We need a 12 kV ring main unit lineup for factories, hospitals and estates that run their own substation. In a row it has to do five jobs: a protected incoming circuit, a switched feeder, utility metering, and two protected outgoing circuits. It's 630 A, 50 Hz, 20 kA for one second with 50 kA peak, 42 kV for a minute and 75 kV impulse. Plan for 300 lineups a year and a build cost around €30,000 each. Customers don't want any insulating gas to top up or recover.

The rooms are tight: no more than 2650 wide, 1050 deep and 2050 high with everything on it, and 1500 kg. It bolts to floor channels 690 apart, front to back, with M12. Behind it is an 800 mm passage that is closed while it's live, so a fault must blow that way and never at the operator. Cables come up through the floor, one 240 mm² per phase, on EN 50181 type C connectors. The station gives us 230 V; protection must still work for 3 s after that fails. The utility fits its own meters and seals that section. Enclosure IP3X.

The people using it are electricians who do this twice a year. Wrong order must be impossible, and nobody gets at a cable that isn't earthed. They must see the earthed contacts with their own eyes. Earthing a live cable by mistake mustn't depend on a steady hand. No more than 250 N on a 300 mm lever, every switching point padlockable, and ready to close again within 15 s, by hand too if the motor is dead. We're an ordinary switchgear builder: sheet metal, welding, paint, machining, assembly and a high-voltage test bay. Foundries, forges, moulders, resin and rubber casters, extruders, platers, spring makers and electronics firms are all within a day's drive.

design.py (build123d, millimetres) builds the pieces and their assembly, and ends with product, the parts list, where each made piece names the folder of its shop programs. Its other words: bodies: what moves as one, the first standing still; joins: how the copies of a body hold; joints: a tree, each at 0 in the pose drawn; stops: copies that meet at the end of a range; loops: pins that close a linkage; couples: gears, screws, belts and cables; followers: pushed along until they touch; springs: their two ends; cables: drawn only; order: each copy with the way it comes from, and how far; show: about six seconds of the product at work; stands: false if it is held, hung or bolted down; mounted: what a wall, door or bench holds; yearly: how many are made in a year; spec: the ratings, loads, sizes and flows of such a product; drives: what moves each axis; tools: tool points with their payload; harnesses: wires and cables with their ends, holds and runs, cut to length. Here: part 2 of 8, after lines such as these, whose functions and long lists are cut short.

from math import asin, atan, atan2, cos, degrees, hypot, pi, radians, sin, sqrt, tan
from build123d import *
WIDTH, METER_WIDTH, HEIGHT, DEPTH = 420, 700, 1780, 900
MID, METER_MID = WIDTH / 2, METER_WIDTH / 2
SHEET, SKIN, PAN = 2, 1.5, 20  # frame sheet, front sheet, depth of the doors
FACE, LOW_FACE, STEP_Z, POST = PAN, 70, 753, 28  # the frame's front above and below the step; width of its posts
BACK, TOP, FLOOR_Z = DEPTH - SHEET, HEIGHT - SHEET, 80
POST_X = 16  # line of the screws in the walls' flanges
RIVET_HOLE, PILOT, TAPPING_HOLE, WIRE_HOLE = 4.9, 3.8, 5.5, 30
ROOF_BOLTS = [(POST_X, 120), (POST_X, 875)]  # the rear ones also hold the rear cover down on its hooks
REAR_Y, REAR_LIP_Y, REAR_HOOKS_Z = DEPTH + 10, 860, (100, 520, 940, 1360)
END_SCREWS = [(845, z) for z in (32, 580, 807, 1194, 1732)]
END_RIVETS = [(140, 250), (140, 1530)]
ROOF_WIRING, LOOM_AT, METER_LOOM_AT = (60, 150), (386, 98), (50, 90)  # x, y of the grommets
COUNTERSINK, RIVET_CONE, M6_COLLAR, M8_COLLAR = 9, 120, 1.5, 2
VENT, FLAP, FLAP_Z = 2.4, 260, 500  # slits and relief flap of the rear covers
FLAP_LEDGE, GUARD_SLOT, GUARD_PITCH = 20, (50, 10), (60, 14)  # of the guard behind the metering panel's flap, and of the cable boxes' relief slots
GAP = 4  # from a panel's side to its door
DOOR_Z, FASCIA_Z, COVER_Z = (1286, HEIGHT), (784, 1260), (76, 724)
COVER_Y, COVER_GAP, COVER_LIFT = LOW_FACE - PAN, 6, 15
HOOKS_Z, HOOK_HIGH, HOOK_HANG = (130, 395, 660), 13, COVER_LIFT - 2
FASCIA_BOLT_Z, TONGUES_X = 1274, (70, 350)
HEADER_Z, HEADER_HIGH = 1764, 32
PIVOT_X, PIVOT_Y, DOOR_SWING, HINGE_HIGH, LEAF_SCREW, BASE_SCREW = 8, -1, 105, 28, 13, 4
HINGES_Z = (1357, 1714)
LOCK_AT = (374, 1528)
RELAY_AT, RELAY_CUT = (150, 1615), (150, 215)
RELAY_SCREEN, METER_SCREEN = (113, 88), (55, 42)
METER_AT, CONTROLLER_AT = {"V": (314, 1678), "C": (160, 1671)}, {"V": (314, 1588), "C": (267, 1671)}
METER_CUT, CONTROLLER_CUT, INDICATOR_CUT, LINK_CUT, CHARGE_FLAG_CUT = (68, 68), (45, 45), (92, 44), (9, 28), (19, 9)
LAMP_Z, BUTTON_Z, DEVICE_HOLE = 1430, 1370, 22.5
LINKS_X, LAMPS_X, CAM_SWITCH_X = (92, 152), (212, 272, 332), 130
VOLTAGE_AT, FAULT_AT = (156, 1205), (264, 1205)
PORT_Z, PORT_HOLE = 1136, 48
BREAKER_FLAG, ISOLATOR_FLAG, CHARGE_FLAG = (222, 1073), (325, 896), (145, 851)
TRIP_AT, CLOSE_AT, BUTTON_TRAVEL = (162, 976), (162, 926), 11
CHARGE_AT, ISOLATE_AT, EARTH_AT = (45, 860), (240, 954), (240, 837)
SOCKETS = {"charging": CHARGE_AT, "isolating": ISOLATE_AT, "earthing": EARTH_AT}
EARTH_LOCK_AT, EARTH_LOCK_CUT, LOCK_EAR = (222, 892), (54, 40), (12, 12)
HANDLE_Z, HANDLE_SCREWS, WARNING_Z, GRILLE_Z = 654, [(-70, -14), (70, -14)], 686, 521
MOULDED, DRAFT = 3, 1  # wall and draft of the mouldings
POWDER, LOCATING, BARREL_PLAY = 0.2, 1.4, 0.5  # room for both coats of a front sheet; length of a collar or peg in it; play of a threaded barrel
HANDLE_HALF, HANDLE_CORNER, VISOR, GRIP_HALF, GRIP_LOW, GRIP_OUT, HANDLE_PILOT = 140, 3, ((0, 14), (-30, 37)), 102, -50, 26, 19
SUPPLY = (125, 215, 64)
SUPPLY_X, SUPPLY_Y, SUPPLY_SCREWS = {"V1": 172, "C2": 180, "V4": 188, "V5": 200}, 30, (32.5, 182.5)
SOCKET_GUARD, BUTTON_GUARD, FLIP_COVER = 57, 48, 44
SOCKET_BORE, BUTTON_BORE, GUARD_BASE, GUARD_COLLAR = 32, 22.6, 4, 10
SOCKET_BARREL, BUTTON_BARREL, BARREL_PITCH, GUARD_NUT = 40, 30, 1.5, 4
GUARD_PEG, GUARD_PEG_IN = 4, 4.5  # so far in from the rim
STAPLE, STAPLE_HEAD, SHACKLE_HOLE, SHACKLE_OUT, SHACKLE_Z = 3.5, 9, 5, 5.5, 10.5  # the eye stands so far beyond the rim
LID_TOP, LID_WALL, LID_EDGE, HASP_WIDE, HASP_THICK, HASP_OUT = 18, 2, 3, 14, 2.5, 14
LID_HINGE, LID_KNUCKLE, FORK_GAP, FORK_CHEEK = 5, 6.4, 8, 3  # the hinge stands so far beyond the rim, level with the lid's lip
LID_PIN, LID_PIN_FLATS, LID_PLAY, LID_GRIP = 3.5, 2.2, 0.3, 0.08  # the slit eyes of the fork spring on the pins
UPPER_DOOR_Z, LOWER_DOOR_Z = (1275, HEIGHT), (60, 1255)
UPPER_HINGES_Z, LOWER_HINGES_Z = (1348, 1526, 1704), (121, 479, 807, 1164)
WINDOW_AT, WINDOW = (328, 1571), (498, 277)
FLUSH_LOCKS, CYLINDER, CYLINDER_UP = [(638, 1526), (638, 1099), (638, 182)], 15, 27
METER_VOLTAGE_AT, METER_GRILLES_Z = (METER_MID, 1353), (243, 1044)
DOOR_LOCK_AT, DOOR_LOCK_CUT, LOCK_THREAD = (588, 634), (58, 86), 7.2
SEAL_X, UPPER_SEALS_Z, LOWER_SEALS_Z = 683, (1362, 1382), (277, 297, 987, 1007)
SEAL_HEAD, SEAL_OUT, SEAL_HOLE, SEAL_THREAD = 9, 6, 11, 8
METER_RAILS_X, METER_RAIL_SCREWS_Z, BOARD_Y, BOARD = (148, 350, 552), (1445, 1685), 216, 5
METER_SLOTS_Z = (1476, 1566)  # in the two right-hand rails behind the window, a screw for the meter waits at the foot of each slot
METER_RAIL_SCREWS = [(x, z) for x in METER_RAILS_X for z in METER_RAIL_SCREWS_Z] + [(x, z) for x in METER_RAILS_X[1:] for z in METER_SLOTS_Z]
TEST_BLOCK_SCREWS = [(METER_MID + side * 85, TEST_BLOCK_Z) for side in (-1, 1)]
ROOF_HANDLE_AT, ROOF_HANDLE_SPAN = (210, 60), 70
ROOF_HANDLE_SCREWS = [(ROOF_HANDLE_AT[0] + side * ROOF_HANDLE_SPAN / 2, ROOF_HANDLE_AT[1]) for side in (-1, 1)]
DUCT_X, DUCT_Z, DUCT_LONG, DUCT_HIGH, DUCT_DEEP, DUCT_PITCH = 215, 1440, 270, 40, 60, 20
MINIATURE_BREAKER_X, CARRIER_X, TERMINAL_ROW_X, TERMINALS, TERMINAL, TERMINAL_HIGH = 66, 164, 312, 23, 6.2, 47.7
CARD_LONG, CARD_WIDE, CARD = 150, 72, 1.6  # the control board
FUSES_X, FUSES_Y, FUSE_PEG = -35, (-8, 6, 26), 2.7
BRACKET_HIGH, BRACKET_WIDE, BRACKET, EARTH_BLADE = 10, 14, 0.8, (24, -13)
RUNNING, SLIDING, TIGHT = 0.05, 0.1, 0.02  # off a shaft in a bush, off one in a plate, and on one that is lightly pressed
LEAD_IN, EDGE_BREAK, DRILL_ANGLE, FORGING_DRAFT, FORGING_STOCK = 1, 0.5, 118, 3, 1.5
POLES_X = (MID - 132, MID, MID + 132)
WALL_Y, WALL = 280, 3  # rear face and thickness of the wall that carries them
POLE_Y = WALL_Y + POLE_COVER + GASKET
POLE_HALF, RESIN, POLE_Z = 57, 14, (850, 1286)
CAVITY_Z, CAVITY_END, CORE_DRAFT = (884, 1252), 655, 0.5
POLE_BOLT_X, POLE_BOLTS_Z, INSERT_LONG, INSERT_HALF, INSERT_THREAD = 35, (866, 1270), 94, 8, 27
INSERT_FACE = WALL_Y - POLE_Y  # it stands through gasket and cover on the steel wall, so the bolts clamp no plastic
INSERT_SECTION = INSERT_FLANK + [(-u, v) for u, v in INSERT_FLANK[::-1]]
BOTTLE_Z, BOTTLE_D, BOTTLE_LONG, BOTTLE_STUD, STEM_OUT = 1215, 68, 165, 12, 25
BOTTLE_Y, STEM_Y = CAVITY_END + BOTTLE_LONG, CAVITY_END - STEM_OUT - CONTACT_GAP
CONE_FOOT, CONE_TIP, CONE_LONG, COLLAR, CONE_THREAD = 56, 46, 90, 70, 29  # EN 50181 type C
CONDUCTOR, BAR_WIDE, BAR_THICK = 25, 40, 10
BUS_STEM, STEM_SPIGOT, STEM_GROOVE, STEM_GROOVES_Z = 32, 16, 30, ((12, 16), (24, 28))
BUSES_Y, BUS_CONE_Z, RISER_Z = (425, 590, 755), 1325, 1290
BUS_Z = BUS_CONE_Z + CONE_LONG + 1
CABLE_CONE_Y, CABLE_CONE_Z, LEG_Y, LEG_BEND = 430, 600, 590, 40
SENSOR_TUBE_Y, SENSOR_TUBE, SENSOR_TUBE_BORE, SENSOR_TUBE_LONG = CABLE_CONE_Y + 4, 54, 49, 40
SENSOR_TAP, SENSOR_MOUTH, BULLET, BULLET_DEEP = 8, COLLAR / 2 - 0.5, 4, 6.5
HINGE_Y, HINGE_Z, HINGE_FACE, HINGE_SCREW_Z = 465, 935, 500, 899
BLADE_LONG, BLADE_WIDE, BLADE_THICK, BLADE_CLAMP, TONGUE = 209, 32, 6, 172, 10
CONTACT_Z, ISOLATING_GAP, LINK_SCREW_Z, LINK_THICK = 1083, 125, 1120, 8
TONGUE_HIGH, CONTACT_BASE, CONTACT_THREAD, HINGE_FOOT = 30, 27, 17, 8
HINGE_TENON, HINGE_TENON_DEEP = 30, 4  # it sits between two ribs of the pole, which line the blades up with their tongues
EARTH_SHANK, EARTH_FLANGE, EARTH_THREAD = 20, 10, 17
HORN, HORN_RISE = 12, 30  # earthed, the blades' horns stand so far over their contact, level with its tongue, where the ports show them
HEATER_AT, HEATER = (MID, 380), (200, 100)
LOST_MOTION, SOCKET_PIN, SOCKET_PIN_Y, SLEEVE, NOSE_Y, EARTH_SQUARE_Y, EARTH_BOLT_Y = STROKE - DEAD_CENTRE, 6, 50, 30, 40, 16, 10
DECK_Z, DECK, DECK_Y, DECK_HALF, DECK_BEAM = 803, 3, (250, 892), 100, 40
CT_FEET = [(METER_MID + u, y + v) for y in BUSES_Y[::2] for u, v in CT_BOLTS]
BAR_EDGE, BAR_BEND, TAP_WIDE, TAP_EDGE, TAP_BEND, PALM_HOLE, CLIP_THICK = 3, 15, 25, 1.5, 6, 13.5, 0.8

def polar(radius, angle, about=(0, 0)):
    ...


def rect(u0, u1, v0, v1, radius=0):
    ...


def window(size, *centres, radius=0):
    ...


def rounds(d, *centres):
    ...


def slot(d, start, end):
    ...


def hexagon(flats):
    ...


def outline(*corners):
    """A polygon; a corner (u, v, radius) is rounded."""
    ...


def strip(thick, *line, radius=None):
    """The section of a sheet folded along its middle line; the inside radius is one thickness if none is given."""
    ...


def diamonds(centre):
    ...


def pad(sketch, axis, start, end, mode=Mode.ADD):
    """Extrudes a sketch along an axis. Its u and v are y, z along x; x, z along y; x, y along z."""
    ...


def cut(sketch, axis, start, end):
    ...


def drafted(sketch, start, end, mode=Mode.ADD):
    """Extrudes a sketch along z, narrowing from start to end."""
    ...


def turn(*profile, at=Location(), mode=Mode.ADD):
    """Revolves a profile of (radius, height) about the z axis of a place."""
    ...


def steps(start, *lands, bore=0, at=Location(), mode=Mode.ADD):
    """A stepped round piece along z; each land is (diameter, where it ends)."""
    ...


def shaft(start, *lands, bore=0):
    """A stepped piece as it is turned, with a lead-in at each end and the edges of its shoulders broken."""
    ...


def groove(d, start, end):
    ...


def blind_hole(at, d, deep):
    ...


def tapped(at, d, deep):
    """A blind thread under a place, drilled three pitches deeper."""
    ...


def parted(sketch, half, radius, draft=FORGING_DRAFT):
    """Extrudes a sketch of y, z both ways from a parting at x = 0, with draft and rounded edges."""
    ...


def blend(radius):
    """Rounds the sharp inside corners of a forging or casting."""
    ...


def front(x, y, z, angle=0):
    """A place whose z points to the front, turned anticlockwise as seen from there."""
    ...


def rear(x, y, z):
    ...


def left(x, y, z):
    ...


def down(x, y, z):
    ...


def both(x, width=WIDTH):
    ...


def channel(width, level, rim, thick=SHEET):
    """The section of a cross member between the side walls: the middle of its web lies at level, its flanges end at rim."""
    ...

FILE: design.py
def make_transformer_deck():
    """Its rear beam stands on edge, to keep clear of the last voltage tap."""
    level, (near, far), web = DECK_Z - DECK / 2, DECK_Y, DECK_Y[1] - DECK / 2
    x0, x1 = both(METER_MID - DECK_HALF, METER_WIDTH)
    with BuildPart() as deck:
        pad(channel(METER_WIDTH, level, 768, DECK), "y", near + 2 * DECK, near + DECK_BEAM)
        pad(strip(DECK, (near + DECK / 2, 760), (near + DECK / 2, level), (near + 20, level)), "x", *both(SHEET + 2 * DECK, METER_WIDTH))
        pad(strip(DECK, (near + DECK_BEAM, level), (web, level), (web, 760)), "x", x0 + 1.5 * DECK, x1 - 1.5 * DECK)
        pad(channel(METER_WIDTH, web, far - DECK_BEAM - 5, DECK), "z", 725, DECK_Z - 8)
        pad(strip(DECK, (x0, 773), (x0, level), (x1, level), (x1, 773)), "y", near + DECK_BEAM + 5, far - 10)
        pad(rounds(8 + DECK, *CT_FEET), "z", DECK_Z - DECK - M8_COLLAR, DECK_Z)  # drawn collars, tapped M8
        cut(rounds(8, *CT_FEET), "z", DECK_Z - DECK - M8_COLLAR, DECK_Z)
    return deck.part


def roof_features(width):
    pad(rect(0, width, FACE + 6, BACK), "z", TOP, HEIGHT)
    pad(strip(SHEET, (FACE + SHEET / 2, 1750), (FACE + SHEET / 2, TOP + SHEET / 2), (FACE + 20, TOP + SHEET / 2)), "x", *both(POST + 2, width))
    cut(rounds(9, *[(x, y) for edge, y in ROOF_BOLTS for x in both(edge, width)]), "z", TOP, HEIGHT)


def make_roof():
    with BuildPart() as roof:
        roof_features(WIDTH)
        cut(rounds(WIRE_HOLE, ROOF_WIRING), "z", TOP, HEIGHT)
        for y in SUPPLY_SCREWS:
            cut(slot(4.5, (min(SUPPLY_X.values()), SUPPLY_Y + y), (max(SUPPLY_X.values()), SUPPLY_Y + y)), "z", TOP, HEIGHT)
    return roof.part


def make_metering_roof():
    with BuildPart() as roof:
        roof_features(METER_WIDTH)
        cut(rounds(4.5, *ROOF_HANDLE_SCREWS), "z", TOP, HEIGHT)
    return roof.part


def flap_slits(width):
    """From and to of the slits on three sides of the relief flap, which folds out at 0.1 bar."""
    (x0, x1), low, high, half = both((width - FLAP) / 2, width), FLAP_Z - FLAP / 2, FLAP_Z + FLAP / 2, VENT / 2
    return [((x0, low + half), (x1, low + half)), *[((x, low), (x, high)) for x in (x0 + half, x1 - half)]]


def make_rear_cover(width=WIDTH, slit_open=True):
    """A shallow pan. Its sides hook into the walls, and its lip is bolted down on the roof."""
    (x0, x1), level, lip, inside = both(POST_X, width), REAR_Y - SHEET / 2, HEIGHT + SHEET / 2, BACK - SHEET - 0.5
    with BuildPart() as cover:
        pad(strip(SHEET, (x0, BACK), (x0, level), (x1, level), (x1, BACK)), "z", 2 * SHEET, TOP - SHEET)
        pad(strip(SHEET, (level, TOP - 10), (level, lip), (BACK - 10, lip)), "x", x0 + 1.5 * SHEET, x1 - 1.5 * SHEET)
        pad(rect(*both(GAP, width), REAR_LIP_Y, BACK), "z", HEIGHT, HEIGHT + SHEET)
        cut(rounds(9, (x0, ROOF_BOLTS[1][1]), (x1, ROOF_BOLTS[1][1])), "z", HEIGHT, HEIGHT + SHEET)
        for x in (x0, x1):
            for z in REAR_HOOKS_Z:
                pad(outline((BACK, z), (BACK, z + HOOK_HIGH), (inside - 10, z + HOOK_HIGH), (inside - 10, z - HOOK_HANG), (inside - 3, z - HOOK_HANG),
                            (inside, z - HOOK_HANG + 3), (inside, z)), "x", x - SHEET / 2, x + SHEET / 2)
        vents = [(width / 2 + 100 * column, z + 12 * row) for z in (160, 1560) for row in range(10) for column in (-1, 0, 1)]
        cut(window((80, VENT), *vents), "y", REAR_Y - SHEET, REAR_Y)
        for (u0, z0), (u1, z1) in flap_slits(width) if slit_open else ():
            cut(window((u1 - u0 or VENT, z1 - z0 or VENT), ((u0 + u1) / 2, (z0 + z1) / 2)), "y", REAR_Y - SHEET, REAR_Y)
    return cover.part


def make_metering_rear_cover():
    return make_rear_cover(METER_WIDTH)


def make_flap_guard():
    """Spot-welded round the flap, inside the cover of the bare bay: the flap can only fold outward, and no finger passes when it has."""
    with BuildPart() as guard:
        with BuildSketch():
            RectangleRounded(FLAP + 2 * FLAP_LEDGE, FLAP + 2 * FLAP_LEDGE, 10)
            with GridLocations(*GUARD_PITCH, 4, 17):
                Rectangle(*GUARD_SLOT, mode=Mode.SUBTRACT)
        extrude(amount=SHEET)
    return guard.part


def make_left_end_sheet():
    with BuildPart() as sheet:
        pad(outline((LOW_FACE + 45, 0), (860, 0), (860, HEIGHT), (FACE + 45, HEIGHT), (FACE + 45, STEP_Z), (LOW_FACE + 45, STEP_Z)), "x", -SHEET, 0)
        cut(rounds(TAPPING_HOLE, *END_SCREWS), "x", -SHEET, 0)
        with Locations(*[left(-SHEET, y, z) for y, z in END_RIVETS]):
            CounterSinkHole(RIVET_HOLE / 2, COUNTERSINK / 2, SHEET, RIVET_CONE)
    return sheet.part


def make_right_end_sheet():
    with BuildPart() as sheet:
        mirror(make_left_end_sheet(), Plane.YZ)
    return sheet.part


# ---------------------------------------------------------------- doors, fascias and covers

def pan(sides, ends, y=0, top=PAN, hinge_side=PAN):
    """A front sheet with its four edges folded back."""
    (x0, x1), (z0, z1), half = sides, ends, SKIN / 2
    pad(strip(SKIN, (x0 + half, y + hinge_side), (x0 + half, y + half), (x1 - half, y + half), (x1 - half, y + PAN)), "z", z0 + 2 * SKIN, z1 - 2 * SKIN)
    pad(strip(SKIN, (y + PAN, z0 + half), (y + half, z0 + half), (y + half, z1 - half), (y + top, z1 - half)), "x", x0 + 2 * SKIN, x1 - 2 * SKIN)


def pierce(*sketches, y=0):
    for sketch in sketches:
        cut(sketch, "y", y, y + SKIN)


def door_features(width, ends, hinges):
    pan(both(GAP, width), ends, hinge_side=PAN - 1)
    cut(window((12, HINGE_HIGH + 1), *[(PIVOT_X, z) for z in hinges]), "y", 0, PAN)
    pierce(rounds(5.5, *[(PIVOT_X + LEAF_SCREW, z) for z in hinges]))


def control_door_features(kind, columns):
    door_features(WIDTH, DOOR_Z, HINGES_Z)
    pierce(window(METER_CUT, METER_AT[kind]), window(CONTROLLER_CUT, CONTROLLER_AT[kind]), window((18, 18), LOCK_AT),
           rounds(DEVICE_HOLE, (CAM_SWITCH_X, BUTTON_Z), *[(x, z) for x in columns for z in (LAMP_Z, BUTTON_Z)]))


def make_breaker_door():
    with BuildPart() as door:
        control_door_features("V", LAMPS_X)
        pierce(window(RELAY_CUT, RELAY_AT), window(LINK_CUT, *[(x, LAMP_Z) for x in LINKS_X]))
    return door.part


def make_switch_door():
    with BuildPart() as door:
        control_door_features("C", LAMPS_X[:2])
    return door.part


def flush_lock_holes(locks):
    return rounds(DEVICE_HOLE, *locks), rounds(CYLINDER + BARREL_PLAY, *[(x, z + CYLINDER_UP) for x, z in locks])


def lock_screws(cutout, at=(0, 0)):
    return [(at[0], at[1] + side * cutout[1] / 2) for side in (-1, 1)]


def lock_holes(cutout, at):
    """The cut-out of an electromagnetic lock leaves two ears, for the screws into the back of its bezel."""
    return window(cutout, at) - window(LOCK_EAR, *lock_screws(cutout, at)), rounds(4.5, *lock_screws(cutout, at))


def make_meter_door():
    with BuildPart() as door:
        door_features(METER_WIDTH, UPPER_DOOR_Z, UPPER_HINGES_Z)
        pierce(window(WINDOW, WINDOW_AT, radius=15), window(INDICATOR_CUT, METER_VOLTAGE_AT), *flush_lock_holes(FLUSH_LOCKS[:1]),
               rounds(SEAL_HOLE, *[(SEAL_X, z) for z in UPPER_SEALS_Z]))
    return door.part


def make_transformer_door():
    with BuildPart() as door:
        door_features(METER_WIDTH, LOWER_DOOR_Z, LOWER_HINGES_Z)
        pierce(*[diamonds((METER_MID, z)) for z in METER_GRILLES_Z], *flush_lock_holes(FLUSH_LOCKS[1:]), *lock_holes(DOOR_LOCK_CUT, DOOR_LOCK_AT),
               rounds(SEAL_HOLE, *[(SEAL_X, z) for z in LOWER_SEALS_Z]))
    return door.part


def guard_pegs(outside, at=(0, 0)):
    return [(at[0], at[1] + side * (outside / 2 - GUARD_PEG_IN)) for side in (-1, 1)]


def guard_holes(outside, barrel, *centres):
    return rounds(barrel + BARREL_PLAY, *centres), rounds(GUARD_PEG, *[peg for at in centres for peg in guard_pegs(outside, at)])


def fascia_features():
    pan(both(GAP), FASCIA_Z, top=PAN - 5)
    level = FASCIA_Z[1] - SKIN / 2
    for x in both(POST_X):
        pad(strip(SKIN, (10, level), (PAN - SKIN / 2, level), (PAN - SKIN / 2, FASCIA_BOLT_Z + 9)), "x", x - 9, x + 9)
        cut(rounds(6.6, (x, FASCIA_BOLT_Z)), "y", PAN - SKIN, PAN)
    pad(window((20, 16), *[(x, PAN) for x in TONGUES_X]), "z", FASCIA_Z[0], FASCIA_Z[0] + SKIN)
    pierce(window(INDICATOR_CUT, VOLTAGE_AT, FAULT_AT), rounds(PORT_HOLE, *[(x, PORT_Z) for x in POLES_X]), rounds(24, BREAKER_FLAG), rounds(18, ISOLATOR_FLAG),
           *guard_holes(SOCKET_GUARD, SOCKET_BARREL, *SOCKETS.values()), *guard_holes(BUTTON_GUARD, BUTTON_BARREL, TRIP_AT))


def make_switch_fascia():
    with BuildPart() as fascia:
        fascia_features()
    return fascia.part


def make_breaker_fascia():
    with BuildPart() as fascia:
        fascia_features()
        pierce(*guard_holes(BUTTON_GUARD, BUTTON_BARREL, CLOSE_AT), window(CHARGE_FLAG_CUT, CHARGE_FLAG))
    return fascia.part


def make_incomer_fascia():
    with BuildPart() as fascia:
        add(make_breaker_fascia())
        pierce(*lock_holes(EARTH_LOCK_CUT, EARTH_LOCK_AT))
    return fascia.part


def make_cable_cover():
    with BuildPart() as cover:
        pan(both(COVER_GAP), COVER_Z, COVER_Y)
        pierce(diamonds((MID, GRILLE_Z)), rounds(TAPPING_HOLE, *[(MID + u, HANDLE_Z + v) for u, v in HANDLE_SCREWS]), y=COVER_Y)
    return cover.part


def make_hook_strip():
    inner, behind, (low, _, high) = LOW_FACE - 4, LOW_FACE + SHEET + 0.3, HOOKS_Z
    hooks = [corner for z in HOOKS_Z for corner in ((inner, z), (behind, z), (behind, z - HOOK_HANG + 3), (behind + 2, z - HOOK_HANG),
                                                    (behind + 8, z - HOOK_HANG, 2), (behind + 8, z + HOOK_HIGH, 4), (inner, z + HOOK_HIGH))]
    with BuildPart() as hook:
        pad(outline((COVER_Y + SKIN, low - 30), (inner, low - 30), *hooks, (inner, high + 40), (COVER_Y + SKIN, high + 40)), "z", -1.5, 1.5)
    return hook.part


def make_cover_handle():
    """A visor over a finger pocket, which is open below and toward the cover."""
    (knee, tip), slope = VISOR, tan(radians(DRAFT))
    roof, lean, apron = -MOULDED - 0.5, -GRIP_LOW * slope, GRIP_OUT - MOULDED
    pocket = outline((roof, 0), (roof - 0.2, 12.3, 1), (-17, apron - 0.5, 1), (GRIP_LOW, apron), (GRIP_LOW, 0))
    with BuildPart() as handle:
        pad(outline((0, 0), (*knee, 4), (*tip, 1), (-32, 34, 1), (-21.5, GRIP_OUT), (GRIP_LOW, GRIP_OUT - 0.4, 1), (GRIP_LOW, 0)), "x", -HANDLE_HALF, HANDLE_HALF)
        with BuildPart(mode=Mode.SUBTRACT):  # the pocket, with two ribs for the screws
            pad(pocket, "x", -HANDLE_HALF, HANDLE_HALF)
            for x in (-GRIP_HALF + MOULDED / 2, GRIP_HALF - MOULDED / 2):
                cut(outline((x - 1 - lean, 0), (x - 1, GRIP_LOW), (x + 1, GRIP_LOW), (x + 1 + lean, 0)), "z", 0, GRIP_OUT)
            for x, y in HANDLE_SCREWS:
                cut(outline((x - 5, 0), (x - 4.7, y - 4.7, 4.5), (x + 4.7, y - 4.7, 4.5), (x + 5, 0)), "z", 0, GRIP_OUT)
        for side in (-1, 1):
            with BuildPart(mode=Mode.SUBTRACT):  # the wings have no apron
                pad(outline((-10, 17.1), (-21.5, GRIP_OUT), (GRIP_LOW, GRIP_OUT), (GRIP_LOW, 17.1)), "x", -HANDLE_HALF, HANDLE_HALF)
                pad(outline(*[(side * x, y) for x, y in ((GRIP_HALF - 0.5 + lean, 0), (GRIP_HALF - 0.5, GRIP_LOW), (HANDLE_HALF, GRIP_LOW), (HANDLE_HALF, 0))]), "z", 0, GRIP_OUT, Mode.INTERSECT)
        wing = [(HANDLE_HALF, 0, HANDLE_CORNER), (HANDLE_HALF - 0.5, -14, 4), (118, -33), (118, GRIP_LOW)]
        pad(outline(*[(-x, *rest) for x, *rest in wing], *wing[::-1]), "z", 0, 40, Mode.INTERSECT)
        cut(rounds(PILOT, *HANDLE_SCREWS), "z", 0, HANDLE_PILOT)
        with BuildPart(mode=Mode.SUBTRACT):  # the ribs are cored
            drafted(window((5, 6), *[(x, y / 2) for x, y in HANDLE_SCREWS]), 0, apron)
            pad(pocket, "x", -HANDLE_HALF, HANDLE_HALF, Mode.INTERSECT)
    return handle.part


def make_plate(wide, high, thick, radius=0):
    with BuildPart() as plate:
        pad(window((wide, high), radius=radius), "z", 0, thick)
    return plate.part


def make_header_plate():
    return make_plate(WIDTH - 4 * GAP, HEADER_HIGH, 2)


def make_metering_header_plate():
    return make_plate(METER_WIDTH - 4 * GAP, HEADER_HIGH, 2)


def make_warning_plate():
    return make_plate(100, 62, 0.5, 2)


def make_grille_pane():
    return make_plate(290, 160, 4, 5)


def make_meter_pane():
    return make_plate(WINDOW[0] + 30, WINDOW[1] + 30, 4, 5)


def locating_collar(hole, bore):
    """It centres a flange that is bonded to a front sheet."""
    turn((bore / 2, 0), (hole / 2 - POWDER, 0), (hole / 2 - POWDER - 0.05, -LOCATING), (bore / 2 + 0.05, -LOCATING))


def make_port_bezel():
    with BuildPart() as bezel:
        locating_collar(PORT_HOLE, 44)
        turn((20, 0), (30, 0), (29.9, 1.8, 1), (26, 3.5, 2), (22, 3.5), (20.05, 1.5))
    return bezel.part


def make_port_pane():
    return make_plate(POLES_X[2] - POLES_X[0] + 70, 70, 3, 5)


def guard_features(outside, bore, stop=False):
    """The base of a guard, with the staple for a padlock and, opposite, the fork for its lid. stop: the fork's square corner ends the lid's swing."""
    r, half, cheek = outside / 2, STAPLE_HEAD / 2, FORK_GAP / 2 + FORK_CHEEK
    eye, pivot, top = -r - SHACKLE_OUT, r + LID_HINGE, 2 * GUARD_BASE
    near, far = pivot - GUARD_BASE, pivot + GUARD_BASE
    turn((bore / 2, 0), (r, 0), (r - 0.1, GUARD_BASE), (bore / 2 + 0.1, GUARD_BASE))
    drafted(outline((4 - r, -10), (4 - r, 10), (eye - half, 3), (eye - half, -3)), 0, GUARD_BASE)
    with BuildPart(mode=Mode.PRIVATE) as staple:
        drafted(window((STAPLE_HEAD + 2, STAPLE), (eye, 0)), 0, SHACKLE_Z + half)
        pad(rounds(STAPLE_HEAD, (eye, SHACKLE_Z)) + rect(eye - half, eye + half, 0, SHACKLE_Z), "y", -STAPLE, STAPLE, Mode.INTERSECT)
        cut(rounds(SHACKLE_HOLE, (eye, SHACKLE_Z)), "y", -STAPLE, STAPLE)
    with BuildPart(mode=Mode.PRIVATE) as fork:
        drafted(outline((r - 5, -12), (near, -cheek), (far + 1, -cheek), (far + 1, cheek), (near, cheek), (r - 5, 12)), 0, top + 1)
        crown = [(far, top + 1), (near, top + 1, 3.9)] if stop else [(far - 0.15, top, 3.8), (near + 0.1, top, 3.8)]
        pad(outline((r - 5, 0), (far, 0), *crown, (near, GUARD_BASE), (r - 5, GUARD_BASE)), "y", -12, 12, Mode.INTERSECT)
        drafted(rect(r, far + 2, -FORK_GAP / 2, FORK_GAP / 2), top + 1, 0, Mode.SUBTRACT)
        cut(lid_bearing(pivot, keyhole=not stop), "y", -cheek, cheek)
    add([staple.part, fork.part])


def lid_bearing(pivot, keyhole=True):
    bore = rounds(LID_PIN - LID_GRIP, (pivot, GUARD_BASE))
    return bore + window((GUARD_BASE + 1, LID_PIN_FLATS + LID_PLAY), (pivot + (GUARD_BASE + 1) / 2, GUARD_BASE)) if keyhole else bore


def fascia_guard_features(outside, bore, barrel, stop=False):
    """A collar stands inside the lid. Behind, a nut on the barrel clamps the fascia, and two pegs take the padlock's twist."""
    r = outside / 2
    guard_features(outside, bore, stop)
    turn((r - 4.8, GUARD_BASE), (r - 5.3, GUARD_COLLAR), (r - 7.5, GUARD_COLLAR), (r - 7.7, GUARD_BASE))
    turn((bore / 2, 0), (barrel / 2, 0), (barrel / 2, -SKIN - GUARD_NUT), (bore / 2 + 1, -SKIN - GUARD_NUT))
    drafted(rounds(GUARD_PEG - 2 * POWDER, *guard_pegs(outside)), 0, -LOCATING)


def make_socket_guard():
    with BuildPart() as guard:
        fascia_guard_features(SOCKET_GUARD, SOCKET_BORE, SOCKET_BARREL)
    return guard.part


def make_button_guard():
    with BuildPart() as guard:
        fascia_guard_features(BUTTON_GUARD, BUTTON_BORE, BUTTON_BARREL, stop=True)
        turn((BUTTON_BORE / 2, 0), (13.3, 0), (13.3, -18), (4.15, -18), (4.15, -16), (BUTTON_BORE / 2, -16))  # cup for the button and its spring
    return guard.part


def make_lid(outside):
    """A clear cup. Its slotted hasp goes over the guard's staple and under the padlock's shackle, so no lever or finger gets in."""
    r, pivot, lean = outside / 2, outside / 2 + LID_HINGE, (LID_TOP - GUARD_BASE) * tan(radians(DRAFT))
    inside, half, knuckle = r - LID_WALL, LID_WALL / 2, FORK_GAP / 2 - 0.4
    with BuildPart() as lid:
        turn((0, LID_TOP), (r - lean, LID_TOP, LID_EDGE), (r, GUARD_BASE), (inside, GUARD_BASE), (inside - lean, LID_TOP - LID_WALL, LID_EDGE - LID_WALL), (0, LID_TOP - LID_WALL))
        pad(outline((1.5 - r, -HASP_WIDE / 2), (1.5 - r, HASP_WIDE / 2), (-r - HASP_OUT, HASP_WIDE / 2 - 1, 3), (-r - HASP_OUT, 1 - HASP_WIDE / 2, 3)), "z", GUARD_BASE, GUARD_BASE + HASP_THICK)
        cut(window((STAPLE_HEAD + 4 * LID_PLAY, STAPLE + 2 * LID_PLAY), (-r - SHACKLE_OUT - LID_PLAY, 0)), "z", GUARD_BASE, GUARD_BASE + HASP_THICK)
        arm = outline((r - 1, GUARD_BASE), (pivot, GUARD_BASE), polar(LID_KNUCKLE / 2, 50, (pivot, GUARD_BASE)), (r - 1, 12)) + rounds(LID_KNUCKLE, (pivot, GUARD_BASE))
        section = outline((-half, GUARD_BASE), (0.1 - half, 0), (half - 0.1, 0), (half, GUARD_BASE), (half - lean, LID_TOP), (lean - half, LID_TOP))
        for side in (-1, 1):
            with BuildPart():  # the two arms of the hinge
                pad(arm, "y", -FORK_GAP, FORK_GAP)
                pad(Pos(side * (knuckle - half), 0) * section, "x", 0, outside, Mode.INTERSECT)
        pad(rounds(LID_PIN, (pivot, GUARD_BASE)) & window((LID_PIN + 1, LID_PIN_FLATS), (pivot, GUARD_BASE)), "y", -FORK_GAP / 2 - FORK_CHEEK, FORK_GAP / 2 + FORK_CHEEK)
    return lid.part


def make_socket_lid():
    return make_lid(SOCKET_GUARD)


def make_button_lid():
    return make_lid(BUTTON_GUARD)


def make_button(rod):
    with BuildPart() as button:
        turn((0, 9), (11, 9, 1.5), (11, BUTTON_TRAVEL - 16), (4, BUTTON_TRAVEL - 16), (4, 2 - rod), (2, -rod), (0, -rod))
    return button.part


def make_meter_board():
    with BuildPart() as board:
        pad(rect(*both(8, METER_WIDTH), 1325, 1760, 5), "y", BOARD_Y, BOARD_Y + BOARD)
        cut(rounds(TAPPING_HOLE, *METER_RAIL_SCREWS, *TEST_BLOCK_SCREWS), "y", BOARD_Y, BOARD_Y + BOARD)
    return board.part


def make_meter_rail():
    low, high = METER_RAIL_SCREWS_Z
    level = BOARD_Y - SKIN / 2
    with BuildPart() as rail:
        pad(strip(SKIN, (-24, level - 14), (-24, level), (24, level), (24, level - 14)), "z", low - 35, high + 23)
        cut(rounds(TAPPING_HOLE, (0, low), (0, high)), "y", BOARD_Y - SKIN, BOARD_Y)
        for start in METER_SLOTS_Z:
            cut(slot(5.5, (0, start), (0, start + 75)), "y", BOARD_Y - SKIN, BOARD_Y)
    return rail.part


# ---------------------------------------------------------------- bought door gear

def make_hinge_base():
    root = polar(-PIVOT_Y, 90 - DOOR_SWING)
    tip = polar(8.5, -DOOR_SWING, root)
    with BuildPart() as base:
        pad(rounds(10), "z", -7, 7)
        pad(outline((-4, 0), (4, 0), (4, 13), (8, 13), (8, FACE - PIVOT_Y), (-4, FACE - PIVOT_Y)), "z", -7, 7)
        pad(outline(root, tip, polar(3, -90 - DOOR_SWING, tip), polar(5.5, -90 - DOOR_SWING, root)), "z", -7, 7)  # stop for the door
        pad(rounds(4), "z", -HINGE_HIGH / 2, HINGE_HIGH / 2)
        cut(rounds(5, (BASE_SCREW, 0)), "y", 15, FACE - PIVOT_Y)
    return base.part


def make_hinge_leaf():
    with BuildPart() as leaf:
        pad(rounds(10), "z", -HINGE_HIGH / 2, HINGE_HIGH / 2)
        pad(outline((0, -5), (17, -5, 1), (17, -PIVOT_Y), (0, -PIVOT_Y)), "z", -HINGE_HIGH / 2, HINGE_HIGH / 2)
        cut(rect(-6, 9.3, -6, 6), "z", -7.1, 7.1)
        cut(rounds(4.1), "z", -HINGE_HIGH / 2, HINGE_HIGH / 2)
        cut(rounds(5, (LEAF_SCREW, 0)), "y", -4.2, -PIVOT_Y)
    return leaf.part


def case_features(cutout, deep):
    """The case of an instrument behind its cut-out, with a sprung barb on each side."""
    half, barb = cutout[0] / 2, min(cutout[1] / 4, 8)
    pad(window((cutout[0] - 0.4, cutout[1] - 0.4)), "z", -deep, 0)
    for side in (-1, 1):
        pad(outline((side * (half - 1), -SKIN), (side * (half + 0.5), -SKIN), (side * (half - 1), -6)), "y", -barb, barb)


def make_relay():
    with BuildPart() as relay:
        pad(window((175, 239), radius=3), "z", 0, 8)
        case_features(RELAY_CUT, 130)
        cut(window(RELAY_SCREEN, (0, 40)), "z", 6, 8)
        pad(rounds(5, *[(16 * k, -17.5) for k in range(-3, 4)]), "z", 8, 9)
        pad(window((18, 10), *[(u, v) for u in (-35.5, 35.5) for v in (-44, -76)], (-16, -60), (16, -60), radius=3), "z", 8, 9.5)
        pad(window((10, 15), (0, -45), (0, -75), radius=3), "z", 8, 9.5)
        pad(window((20, 180), (-45, 0), (0, 0), (45, 0)), "z", -145, -130)  # terminal strips
    return relay.part


def make_relay_screen():
    with BuildPart() as screen:
        pad(window(RELAY_SCREEN), "z", 0, 2)
        cut(window([side - 7 for side in RELAY_SCREEN]), "z", 0.8, 2)  # the glass lies back in its frame
    return screen.part


def make_ammeter():  # IEC 61554, 72 x 72
    with BuildPart() as meter:
        pad(window((72, 72), radius=2), "z", 0, 8)
        case_features(METER_CUT, 45)
        pad(window((66, 50), (0, 8), radius=2), "z", 8, 9)  # frame of the display
        cut(window(METER_SCREEN, (0, 8)), "z", 7, 9)
        pad(window((8, 5), *[(u, -24) for u in (-10, 2, 14, 26)], radius=1.5), "z", 8, 9)
    return meter.part


def make_humidity_controller():  # IEC 61554, 48 x 48
    with BuildPart() as controller:
        pad(window((53, 53), radius=2), "z", 0, 4)
        pad(window((48, 48), radius=2), "z", 4, 9)
        cut(window((43, 43), radius=1), "z", 8.5, 9)
        pad(rounds(5, (14, 14), (14, 6)), "z", 8.5, 10)
        case_features(CONTROLLER_CUT, 75)
    return controller.part

def make_trip_link():
    with BuildPart() as link:
        pad(window((12, 36), radius=3), "z", 0, 9)
        pad(slot(10, (0, 9), (0, -9)), "z", 9, 13)  # the strap
        pad(rounds(9, (0, 9), (0, -9)), "z", 13, 16)
        case_features(LINK_CUT, 25)
    return link.part


def make_voltage_indicator():
    phases = (-30, -16, -2)
    with BuildPart() as indicator:
        pad(window((100, 50), radius=2), "z", 0, 5)
        case_features(INDICATOR_CUT, 48)
        cut(window((13, 26), *[(u, -3) for u in phases], radius=2), "z", 4, 5)
        pad(rounds(7, *[(u, v) for u in phases for v in (-10, 5)]), "z", 4, 7)  # lamps of the phases
        cut(rounds(4, *[(u, -9) for u in (14, 25, 36)]), "z", -5, 5)  # test sockets
    return indicator.part


def make_fault_indicator():
    with BuildPart() as indicator:
        pad(window((100, 50), radius=2), "z", 0, 5)
        case_features(INDICATOR_CUT, 48)
        pad(rounds(18, (-30, -5)), "z", 5, 7)
        pad(rounds(5, (-38, 14), *[(u, 3) for u in (-8, 4, 16, 28)], (-8, -14), (30, -14)), "z", 5, 6.5)
    return indicator.part


def make_lamp():  # IEC 60947-5-1, 22 mm
    with BuildPart() as lamp:
        turn((0, -42), (11, -42), (11, 0), (14.5, 0), (14.5, 3), (13.5, 3), (13.5, 12, 4), (0, 12))
        cut(window((10, 13), (-6, 0), (6, 0)), "z", -42, -33)
    return lamp.part


def make_ring_nut(d, across, high):
    with BuildPart() as nut:
        pad(hexagon(across), "z", 0, high)
        cut(rounds(d), "z", 0, high)
    return nut.part


def make_push_button_body():
    with BuildPart() as body:
        guard_features(FLIP_COVER, 22, stop=True)
        turn((0, -50), (11, -50), (11, 0), (14.75, 0), (14.75, 9), (13, 11), (10.15, 11), (10.15, 1), (0, 1))
    return body.part


def make_flip_cover():
    return make_lid(FLIP_COVER)


def make_push_button_cap():
    with BuildPart() as cap:
        turn((0, 5), (10, 5), (10, 11.5, 1), (0, 11.5))
    return cap.part


def make_selector_body():
    with BuildPart() as body:
        turn((0, -50), (11, -50), (11, 0), (16, 0), (16, 6), (13, 9), (4.05, 9), (4.05, -5), (0, -5))
    return body.part


def make_cam_switch_body():
    with BuildPart() as body:
        pad(window((48, 48), radius=3), "z", 0, 9)
        steps(-60, (22, 0))
        cut(rounds(8.1), "z", -5, 9)
        cut(rounds(1.5, *[polar(20, a) for a in (45, 90, 135)]), "z", 8.6, 9)  # marks of the positions
    return body.part


def make_knob(disc=23, grip=23):
    with BuildPart() as knob:
        steps(-5, (8, 9), (disc, 12))
        pad(slot(7, (0, 3.5 - disc / 2), (0, grip - disc / 2 - 3.5)), "z", 12, 23)
    return knob.part


def make_cam_switch_knob():
    return make_knob(26, 36)


def make_lock_housing():
    with BuildPart() as housing:
        with BuildSketch():
            Ellipse(13, 25)
        extrude(amount=6)
        fillet(housing.edges().group_by(Axis.Z)[-1], 3)
        case_features((18, 18), FACE + SHEET)
        pad(rounds(15), "z", 6, 8)
        cut(window((2, 9)), "z", 3, 8)  # keyway
        cut(rounds(10.1), "z", -FACE - SHEET, 0)
    return housing.part


def make_flush_lock_housing():
    with BuildPart() as housing:
        pad(window((25, 84), radius=2), "z", 0, 3)
        steps(-FACE - SHEET, (22, 0))  # threaded barrel
        pad(slot(16, (0, -28), (0, 6)), "z", 3, 5)
        pad(rounds(CYLINDER, (0, CYLINDER_UP)), "z", -18, 5)
        cut(window((2, 8), (0, CYLINDER_UP)), "z", 1, 5)
        cut(rounds(10.1), "z", -FACE - SHEET, 0)
    return housing.part


def make_lock_cam(reach=32):
    with BuildPart() as cam:
        steps(-FACE - SHEET, (10, 0))
        pad(rect(-9, reach, -8, 8, 4), "z", -FACE - SHEET - 3, -FACE - SHEET)
    return cam.part


def make_flush_lock_cam():
    return make_lock_cam(48)


def make_seal_screw():
    """Screwed into the frame's post, its long head stands out through the door. The utility's wire through a pair of them seals the door shut."""
    with BuildPart() as screw:
        turn((0, -SEAL_THREAD), (3, -SEAL_THREAD), (3, 0), (SEAL_HEAD / 2, 0), (SEAL_HEAD / 2, FACE + SEAL_OUT, 1), (0, FACE + SEAL_OUT))
        cut(window((SEAL_HEAD + 1, 1.2)), "z", FACE + SEAL_OUT - 1.5, FACE + SEAL_OUT)
        cut(rounds(2, (0, FACE + 2)), "y", -SEAL_HEAD, SEAL_HEAD)
    return screw.part


def lock_case_features(cutout, deep):
    """The case behind its cut-out, and the two threads in the bezel."""
    pad(window([side - 2 * POWDER for side in cutout]) - window([side + 2 * POWDER for side in LOCK_EAR], *lock_screws(cutout)), "z", -deep, 0)
    cut(rounds(4, *lock_screws(cutout)), "z", 0, LOCK_THREAD)


def make_door_lock_case():
    with BuildPart() as case:
        pad(window((68, 96), radius=3), "z", 0, 9)
        cut(window((58, 86), radius=2), "z", 8, 9)
        pad(rounds(14, (-12, 12), (-18, -17)), "z", 8, 14)
        pad(rounds(7, (16, 15), (12, -16)), "z", 8, 11)
        lock_case_features(DOOR_LOCK_CUT, 42)
        cut(rounds(10.1, (0, -FACE - SHEET - 5)), "x", -30, 30)
    return case.part


def make_door_lock_bolt():
    with BuildPart() as bolt:
        pad(rounds(10, (0, -FACE - SHEET - 5)), "x", -10, 95)
    return bolt.part


def make_earth_lock_case():
    with BuildPart() as case:
        pad(window((62, 50), radius=2), "z", 0, 9)
        cut(window((56, 44), radius=1), "z", 8, 9)
        pad(rounds(12, (-17, 11)), "z", 8, 13)
        pad(rounds(4, (-17, -14), (0, -2)), "z", 8, 10)
        cut(window((6, 38), (16, 0)), "z", 4, 8)
        pad(window((12, 8), (16, 0)), "z", 4, 14)
        lock_case_features(EARTH_LOCK_CUT, 36)
        cut(rounds(8.1, (EARTH_AT[0] - EARTH_LOCK_AT[0], -EARTH_BOLT_Y)), "y", -20, 14)
    return case.part


def make_earth_lock_bolt():  # it hangs before the earthing socket's square, so the lever can't be put on, and takes no torque
    with BuildPart() as bolt:
        pad(rounds(8, (EARTH_AT[0] - EARTH_LOCK_AT[0], -EARTH_BOLT_Y)), "y", EARTH_AT[1] + 4 - EARTH_LOCK_AT[1], 2)
    return bolt.part


def make_power_supply():
    wide, long, high = SUPPLY
    with BuildPart() as supply:
        pad(rect(-wide / 2, wide / 2, 0, long), "z", 0, high)
        cut(rect(2 - wide / 2, wide / 2 - 2, 3, 40), "y", 0, 20)  # terminal bay
        pad(rect(-46, 46, 4, 20), "z", 16, 38)
        cut(window((8, 14), *[(10 * k, 25) for k in range(-4, 5)]), "y", 4, 10)
        cut(window((96, 16), (0, 52)), "y", 0, 0.5)
        for side in (-1, 1):
            x = side * wide / 2
            cut(window((4, 30), *[(60 + 14 * k, 36) for k in range(10)]), "x", x, x - side)  # vents
            cut(rect(0, long, high - 8, high - 7), "x", x, x - side)  # seam of the lid
            pad(rounds(5.5, *[(y, z) for y in (25, long - 12) for z in (12, high - 3.5)]), "x", x, x + 2 * side)  # screws of lid and chassis
        cut(rounds(60, (0, 160)), "z", high - 1, high)  # fan
        cut(rounds(4, *[(0, y) for y in SUPPLY_SCREWS]), "z", 0, 6)
    return supply.part


def make_roof_handle():
    half = ROOF_HANDLE_SPAN / 2
    with BuildPart() as handle:
        with BuildLine(Plane.XZ) as bow:
            FilletPolyline((-half, 0), (-half, 26), (half, 26), (half, 0), radius=9)
        sweep(rounds(7, (-half, 0)), bow.wire())
        cut(rounds(4, (-half, 0), (half, 0)), "z", 0, 9)
    return handle.part


# ---------------------------------------------------------------- control box

def make_din_rail():  # EN 60715, 35 x 7.5
    with BuildPart() as rail:
        pad(strip(1, (-17.5, 7), (-13, 7), (-13, 0.5), (13, 0.5), (13, 7), (17.5, 7)), "x", -180, 180)
    return rail.part


def rail_foot(wide):
    """The recess and lips for an EN 60715 rail, whose face lies at z = 5.5."""
    cut(window((wide, 32)), "z", 0, 5.5)
    cut(window((wide, 35.2)), "z", 4.3, 5.5)


def make_miniature_breaker():
    with BuildPart() as breaker:
        pad(window((35.6, 85)), "z", 0, 49.5)
        pad(window((35.6, 45)), "z", 49.5, 73.5)
        rail_foot(35.6)
        cut(window((9, 16), *[(u, v) for u in (-8.9, 8.9) for v in (-42.5, 42.5)]), "z", 26, 34)
    return breaker.part


def make_terminal_row():
    long = TERMINALS * TERMINAL
    with BuildPart() as row:
        pad(window((long, TERMINAL_HIGH)), "z", 0, 37)
        pad(window((long, 33.4)), "z", 37, 47.5)
        rail_foot(long)
        cut(window((4, 4), *[(TERMINAL * (k + 0.5) - long / 2, v) for k in range(TERMINALS) for v in (-10, 10)]), "z", 42, 47.5)
    return row.part


def make_board_carrier():
    with BuildPart() as carrier:
        pad(window((CARD_LONG, CARD_WIDE + 6)), "z", 0, 20)
        rail_foot(CARD_LONG)
        cut(window((CARD_LONG, CARD_WIDE - 3)), "z", 10, 15)
        cut(window((CARD_LONG, CARD_WIDE - 1)), "z", 15, 20)
        cut(window((CARD_LONG, CARD_WIDE + 0.2)), "z", 15, 15.1 + CARD)
    return carrier.part


def make_control_board():
    with BuildPart() as board:
        pad(window((CARD_LONG, CARD_WIDE)), "z", 0, CARD)
        cut(rounds(FUSE_PEG, *[(FUSES_X, y) for y in FUSES_Y]), "z", 0, CARD)
    return board.part


def make_wire_duct():
    with BuildPart() as duct:
        pad(window((DUCT_LONG, DUCT_HIGH)), "z", 0, DUCT_DEEP)
        cut(window((DUCT_HIGH - 3, DUCT_DEEP - 3), (0, DUCT_DEEP / 2)), "x", -DUCT_LONG / 2, DUCT_LONG / 2)
        cut(window((13, DUCT_DEEP - 6), *[(DUCT_PITCH * k, DUCT_DEEP / 2 - 1) for k in range(-6, 7)]), "y", -DUCT_HIGH / 2, DUCT_HIGH / 2)
    return duct.part


def make_test_block():
    with BuildPart() as block:
        pad(window((190, 60), radius=4), "z", 0, 2)
        cut(rounds(TAPPING_HOLE, *[(x - METER_MID, 0) for x, _ in TEST_BLOCK_SCREWS]), "z", 0, 2)
        pad(window((150, 60)), "z", 2, 35)
        cut(rounds(6, *[(11 * k, v) for k in range(-6, 7) for v in (-18, 18)]), "z", 30, 35)
    return block.part


def make_grommet(panel=SHEET):
    r = WIRE_HOLE / 2
    with BuildPart() as grommet:
        turn((12, -panel - 3), (r - 0.5, -panel - 3), (r + 2, -panel - 0.8), (r + 2, -panel), (r, -panel), (r, 0), (r + 3.5, 0), (r + 3.5, 2.2), (12, 2.2))
    return grommet.part


def make_loom_bracket():
    """Welded inside a door: the loom is tied to its waist, and the earth wire goes on its blade (6.3 x 0.8, IEC 61210)."""
    (tip, y), half, level, edge = EARTH_BLADE, BRACKET_WIDE / 2, BRACKET_HIGH - BRACKET / 2, 6.3 / 2
    with BuildPart() as bracket:
        pad(strip(BRACKET, (-28, BRACKET / 2), (-14, BRACKET / 2), (-14, level), (14, level)), "y", -half, half)
        pad(outline((6, 0), (6, y - edge), (tip, y - edge, 1), (tip, y + edge, 1), (14, y + edge), (14, 0)), "z", BRACKET_HIGH - BRACKET, BRACKET_HIGH)
        cut(window((6, 6), (0, -half), (0, half), radius=1), "z", 0, BRACKET_HIGH)
    return bracket.part


def make_heater():
    with BuildPart() as heater:
        pad(window(HEATER, radius=5), "z", 0, 1.5)
        pad(window((30, 20), (HEATER[0] / 2 - 20, HEATER[1] / 2 - 15), radius=3), "z", 1.5, 9)  # cut-out and lead exit
    return heater.part


# ---------------------------------------------------------------- poles

def cable_path(start, end):
    """The middle line of the conductor from the isolator's hinge to the cable cone."""
    with BuildLine(Plane.YZ) as path:
        FilletPolyline((start, HINGE_SCREW_Z), (LEG_Y, HINGE_SCREW_Z), (LEG_Y, CABLE_CONE_Z), (end, CABLE_CONE_Z), radius=LEG_BEND)
    return path.wire()


def cone(at, mode=Mode.ADD, under=0):  # EN 50181 type C
    turn((0, 0), ((CONE_FOOT - under) / 2, 0), ((CONE_TIP - under) / 2, CONE_LONG), (0, CONE_LONG), at=at, mode=mode)


def make_cable_conductor():
    tip = CABLE_CONE_Y - CONE_LONG - 1
    with BuildPart() as conductor:
        sweep(front(0, HINGE_FACE, HINGE_SCREW_Z) * rounds(CONDUCTOR), cable_path(HINGE_FACE, tip))
        tapped(front(0, HINGE_FACE, HINGE_SCREW_Z), 10, CONTACT_THREAD)
        tapped(front(0, tip, CABLE_CONE_Z), 16, CONE_THREAD)
    return conductor.part


def riser_line(phase):
    """From under the bus stem, which stands on the origin, along x and down to the interrupter."""
    reach, level = BOTTLE_Y + BAR_THICK / 2 - BUSES_Y[phase], -BAR_THICK / 2
    return (-BAR_WIDE / 2, level), (reach, level), (reach, BOTTLE_Z - RISER_Z - 22)


def make_riser(phase):
    with BuildPart() as riser:
        bent_bar(BAR_WIDE, BAR_THICK, BAR_EDGE, BAR_BEND, riser_line(phase))
        cut(rounds(BOTTLE_STUD, (0, BOTTLE_Z - RISER_Z)), "x", 0, BOTTLE_Y)
        cut(rounds(STEM_SPIGOT), "z", -BAR_THICK, 0)
    return riser.part


def make_bus_stem():
    high = BUS_Z - RISER_Z
    with BuildPart() as stem:
        shaft(-BAR_THICK, (STEM_SPIGOT - SLIDING, 0), (BUS_STEM, high))
        for span in STEM_GROOVES_Z:  # key it into the resin
            groove(STEM_GROOVE, *span)
        tapped(Pos(0, 0, high), 16, CONE_THREAD)
    return stem.part


def tongue(root, tip, rise=TONGUE_HIGH / 2):
    """A contact tongue along y as it is forged, bevelled all round to lead the blades on."""
    land, half, size = TONGUE / 2 - 1.5, TONGUE / 2 + 1, (abs(tip - root), TONGUE_HIGH / 2 + rise)
    sections = [(-half, 7), (-land, 0.2), (0, 0), (land, 0.2), (half, 7)]
    loft([Plane.YZ.offset(x) * window([side - 2 * inset for side in size], ((root + tip) / 2, CONTACT_Z + rise - size[1] / 2), radius=9 - inset) for x, inset in sections], ruled=True)


def tongue_island(rise=TONGUE_HIGH / 2):
    """What the cutter leaves standing when it mills a tongue's two faces."""
    return rect(-TONGUE / 2, TONGUE / 2, CONTACT_Z - TONGUE_HIGH / 2 - 1, CONTACT_Z + rise + 1)


def service_contact_forging():
    face, back, low, high = CAVITY_END - FORGING_STOCK - 1, CAVITY_END + CONTACT_BASE, CONTACT_Z - 21, LINK_SCREW_Z + 18
    with BuildPart() as forging:
        parted(outline((face, low, 4), (back, low - 4, 7), (back, high + 4, 7), (face, high, 4)), BAR_WIDE / 2, 2.5)  # dovetailed into the resin
        tongue(CAVITY_END + 12, HINGE_Y + BLADE_WIDE / 2 + ISOLATING_GAP)
        blend(2)
    return forging.part


def make_service_contact():
    with BuildPart() as contact:
        add(service_contact_forging())
        cut(rect(-BAR_WIDE, BAR_WIDE, *CAVITY_Z) - tongue_island(), "y", HINGE_Y, CAVITY_END)
        tapped(front(0, CAVITY_END, LINK_SCREW_Z), 10, CONTACT_THREAD)
    return contact.part


def earth_shank(x=0, play=0):
    return window((EARTH_SHANK + play, EARTH_SHANK + play), (x, CONTACT_Z), radius=4)


def earth_contact_forging():
    shank, flange = EARTH_SHANK / 2 + FORGING_STOCK + 0.5, TONGUE_HIGH / 2 + 6
    with BuildPart() as forging:
        parted(rect(WALL_Y - WALL - 2, POLE_Y + 5, CONTACT_Z - shank, CONTACT_Z + shank, 3), shank, 2)
        parted(rect(POLE_Y - 2, POLE_Y + EARTH_FLANGE + 2, CONTACT_Z - flange, CONTACT_Z + flange, 3.5), TONGUE_HIGH / 2 + 3, 2)
        tongue(POLE_Y + 3, HINGE_Y - BLADE_WIDE / 2 - ISOLATING_GAP, HORN_RISE)
        blend(1)
    return forging.part


def make_earth_contact():
    stock, end = rect(-BAR_WIDE, BAR_WIDE, *CAVITY_Z), WALL_Y - WALL
    with BuildPart() as contact:
        add(earth_contact_forging())
        cut(stock - tongue_island(HORN_RISE), "y", POLE_Y + EARTH_FLANGE, HINGE_Y)
        cut(stock - earth_shank(), "y", end, POLE_Y)
        cut(stock, "y", 0, end)
        tapped(front(0, end, CONTACT_Z), 10, EARTH_THREAD)
    return contact.part


def make_insert_bar():
    with BuildPart() as bar:
        pad(outline(*INSERT_SECTION), "x", -INSERT_LONG / 2, INSERT_LONG / 2)
        for side in (-1, 1):
            tapped(down(side * POLE_BOLT_X, 0, INSERT_FACE), 10, INSERT_THREAD)
    return bar.part


def sensing_tube_casting(primer=0):
    bore, rim = SENSOR_TUBE_BORE / 2 - primer, SENSOR_TUBE / 2 + primer
    with BuildPart() as casting:
        turn((bore - SENSOR_TUBE_LONG * tan(radians(DRAFT)), 0), (rim, 0), (rim, SENSOR_TUBE_LONG), (bore, SENSOR_TUBE_LONG))
        turn((0, bore + 1), (5, bore + 1), (4.5, SENSOR_MOUTH), (0, SENSOR_MOUTH), at=rear(0, 0, SENSOR_TAP))  # tap for the voltage indicator
        blend(1)
    return casting.part


def make_sensing_tube():
    with BuildPart() as tube:
        add(sensing_tube_casting())
        blind_hole(rear(0, SENSOR_MOUTH, SENSOR_TAP), BULLET, BULLET_DEEP)
    return tube.part


def pole_cavity():
    """The room of rod and blades, whose core is drawn to the front."""
    (floor, roof), half, slope = CAVITY_Z, POLE_HALF - RESIN, tan(radians(CORE_DRAFT))
    taper = (CAVITY_END - POLE_Y) * slope
    with BuildPart() as core:
        pad(outline((POLE_Y, floor - (HINGE_FACE - POLE_Y) * slope), (HINGE_FACE, floor), (HINGE_FACE, 932, 10), (CAVITY_END, 1050, 10), (CAVITY_END, roof), (POLE_Y, roof + taper)), "x", -half, half)
        pad(outline((-half, POLE_Y), (half, POLE_Y), (half - taper, CAVITY_END), (taper - half, CAVITY_END)), "z", *POLE_Z, Mode.INTERSECT)
        fillet([edge for edge in core.edges() if abs(edge.center().X) > half / 2 and edge.center().Y > POLE_Y + 1], 6)
        for side in (-1, 1):  # ribs beside the hinge block's tenon
            inner, crest = HINGE_TENON / 2 + RUNNING, HINGE_FACE - HINGE_TENON_DEEP + 0.5
            cut(outline(*[(side * x, y) for x, y in ((inner, HINGE_FACE), (inner + 0.05, crest), (inner + 7, crest), (inner + 10, HINGE_FACE))]), "z", POLE_Z[0], 921)
    return core.part
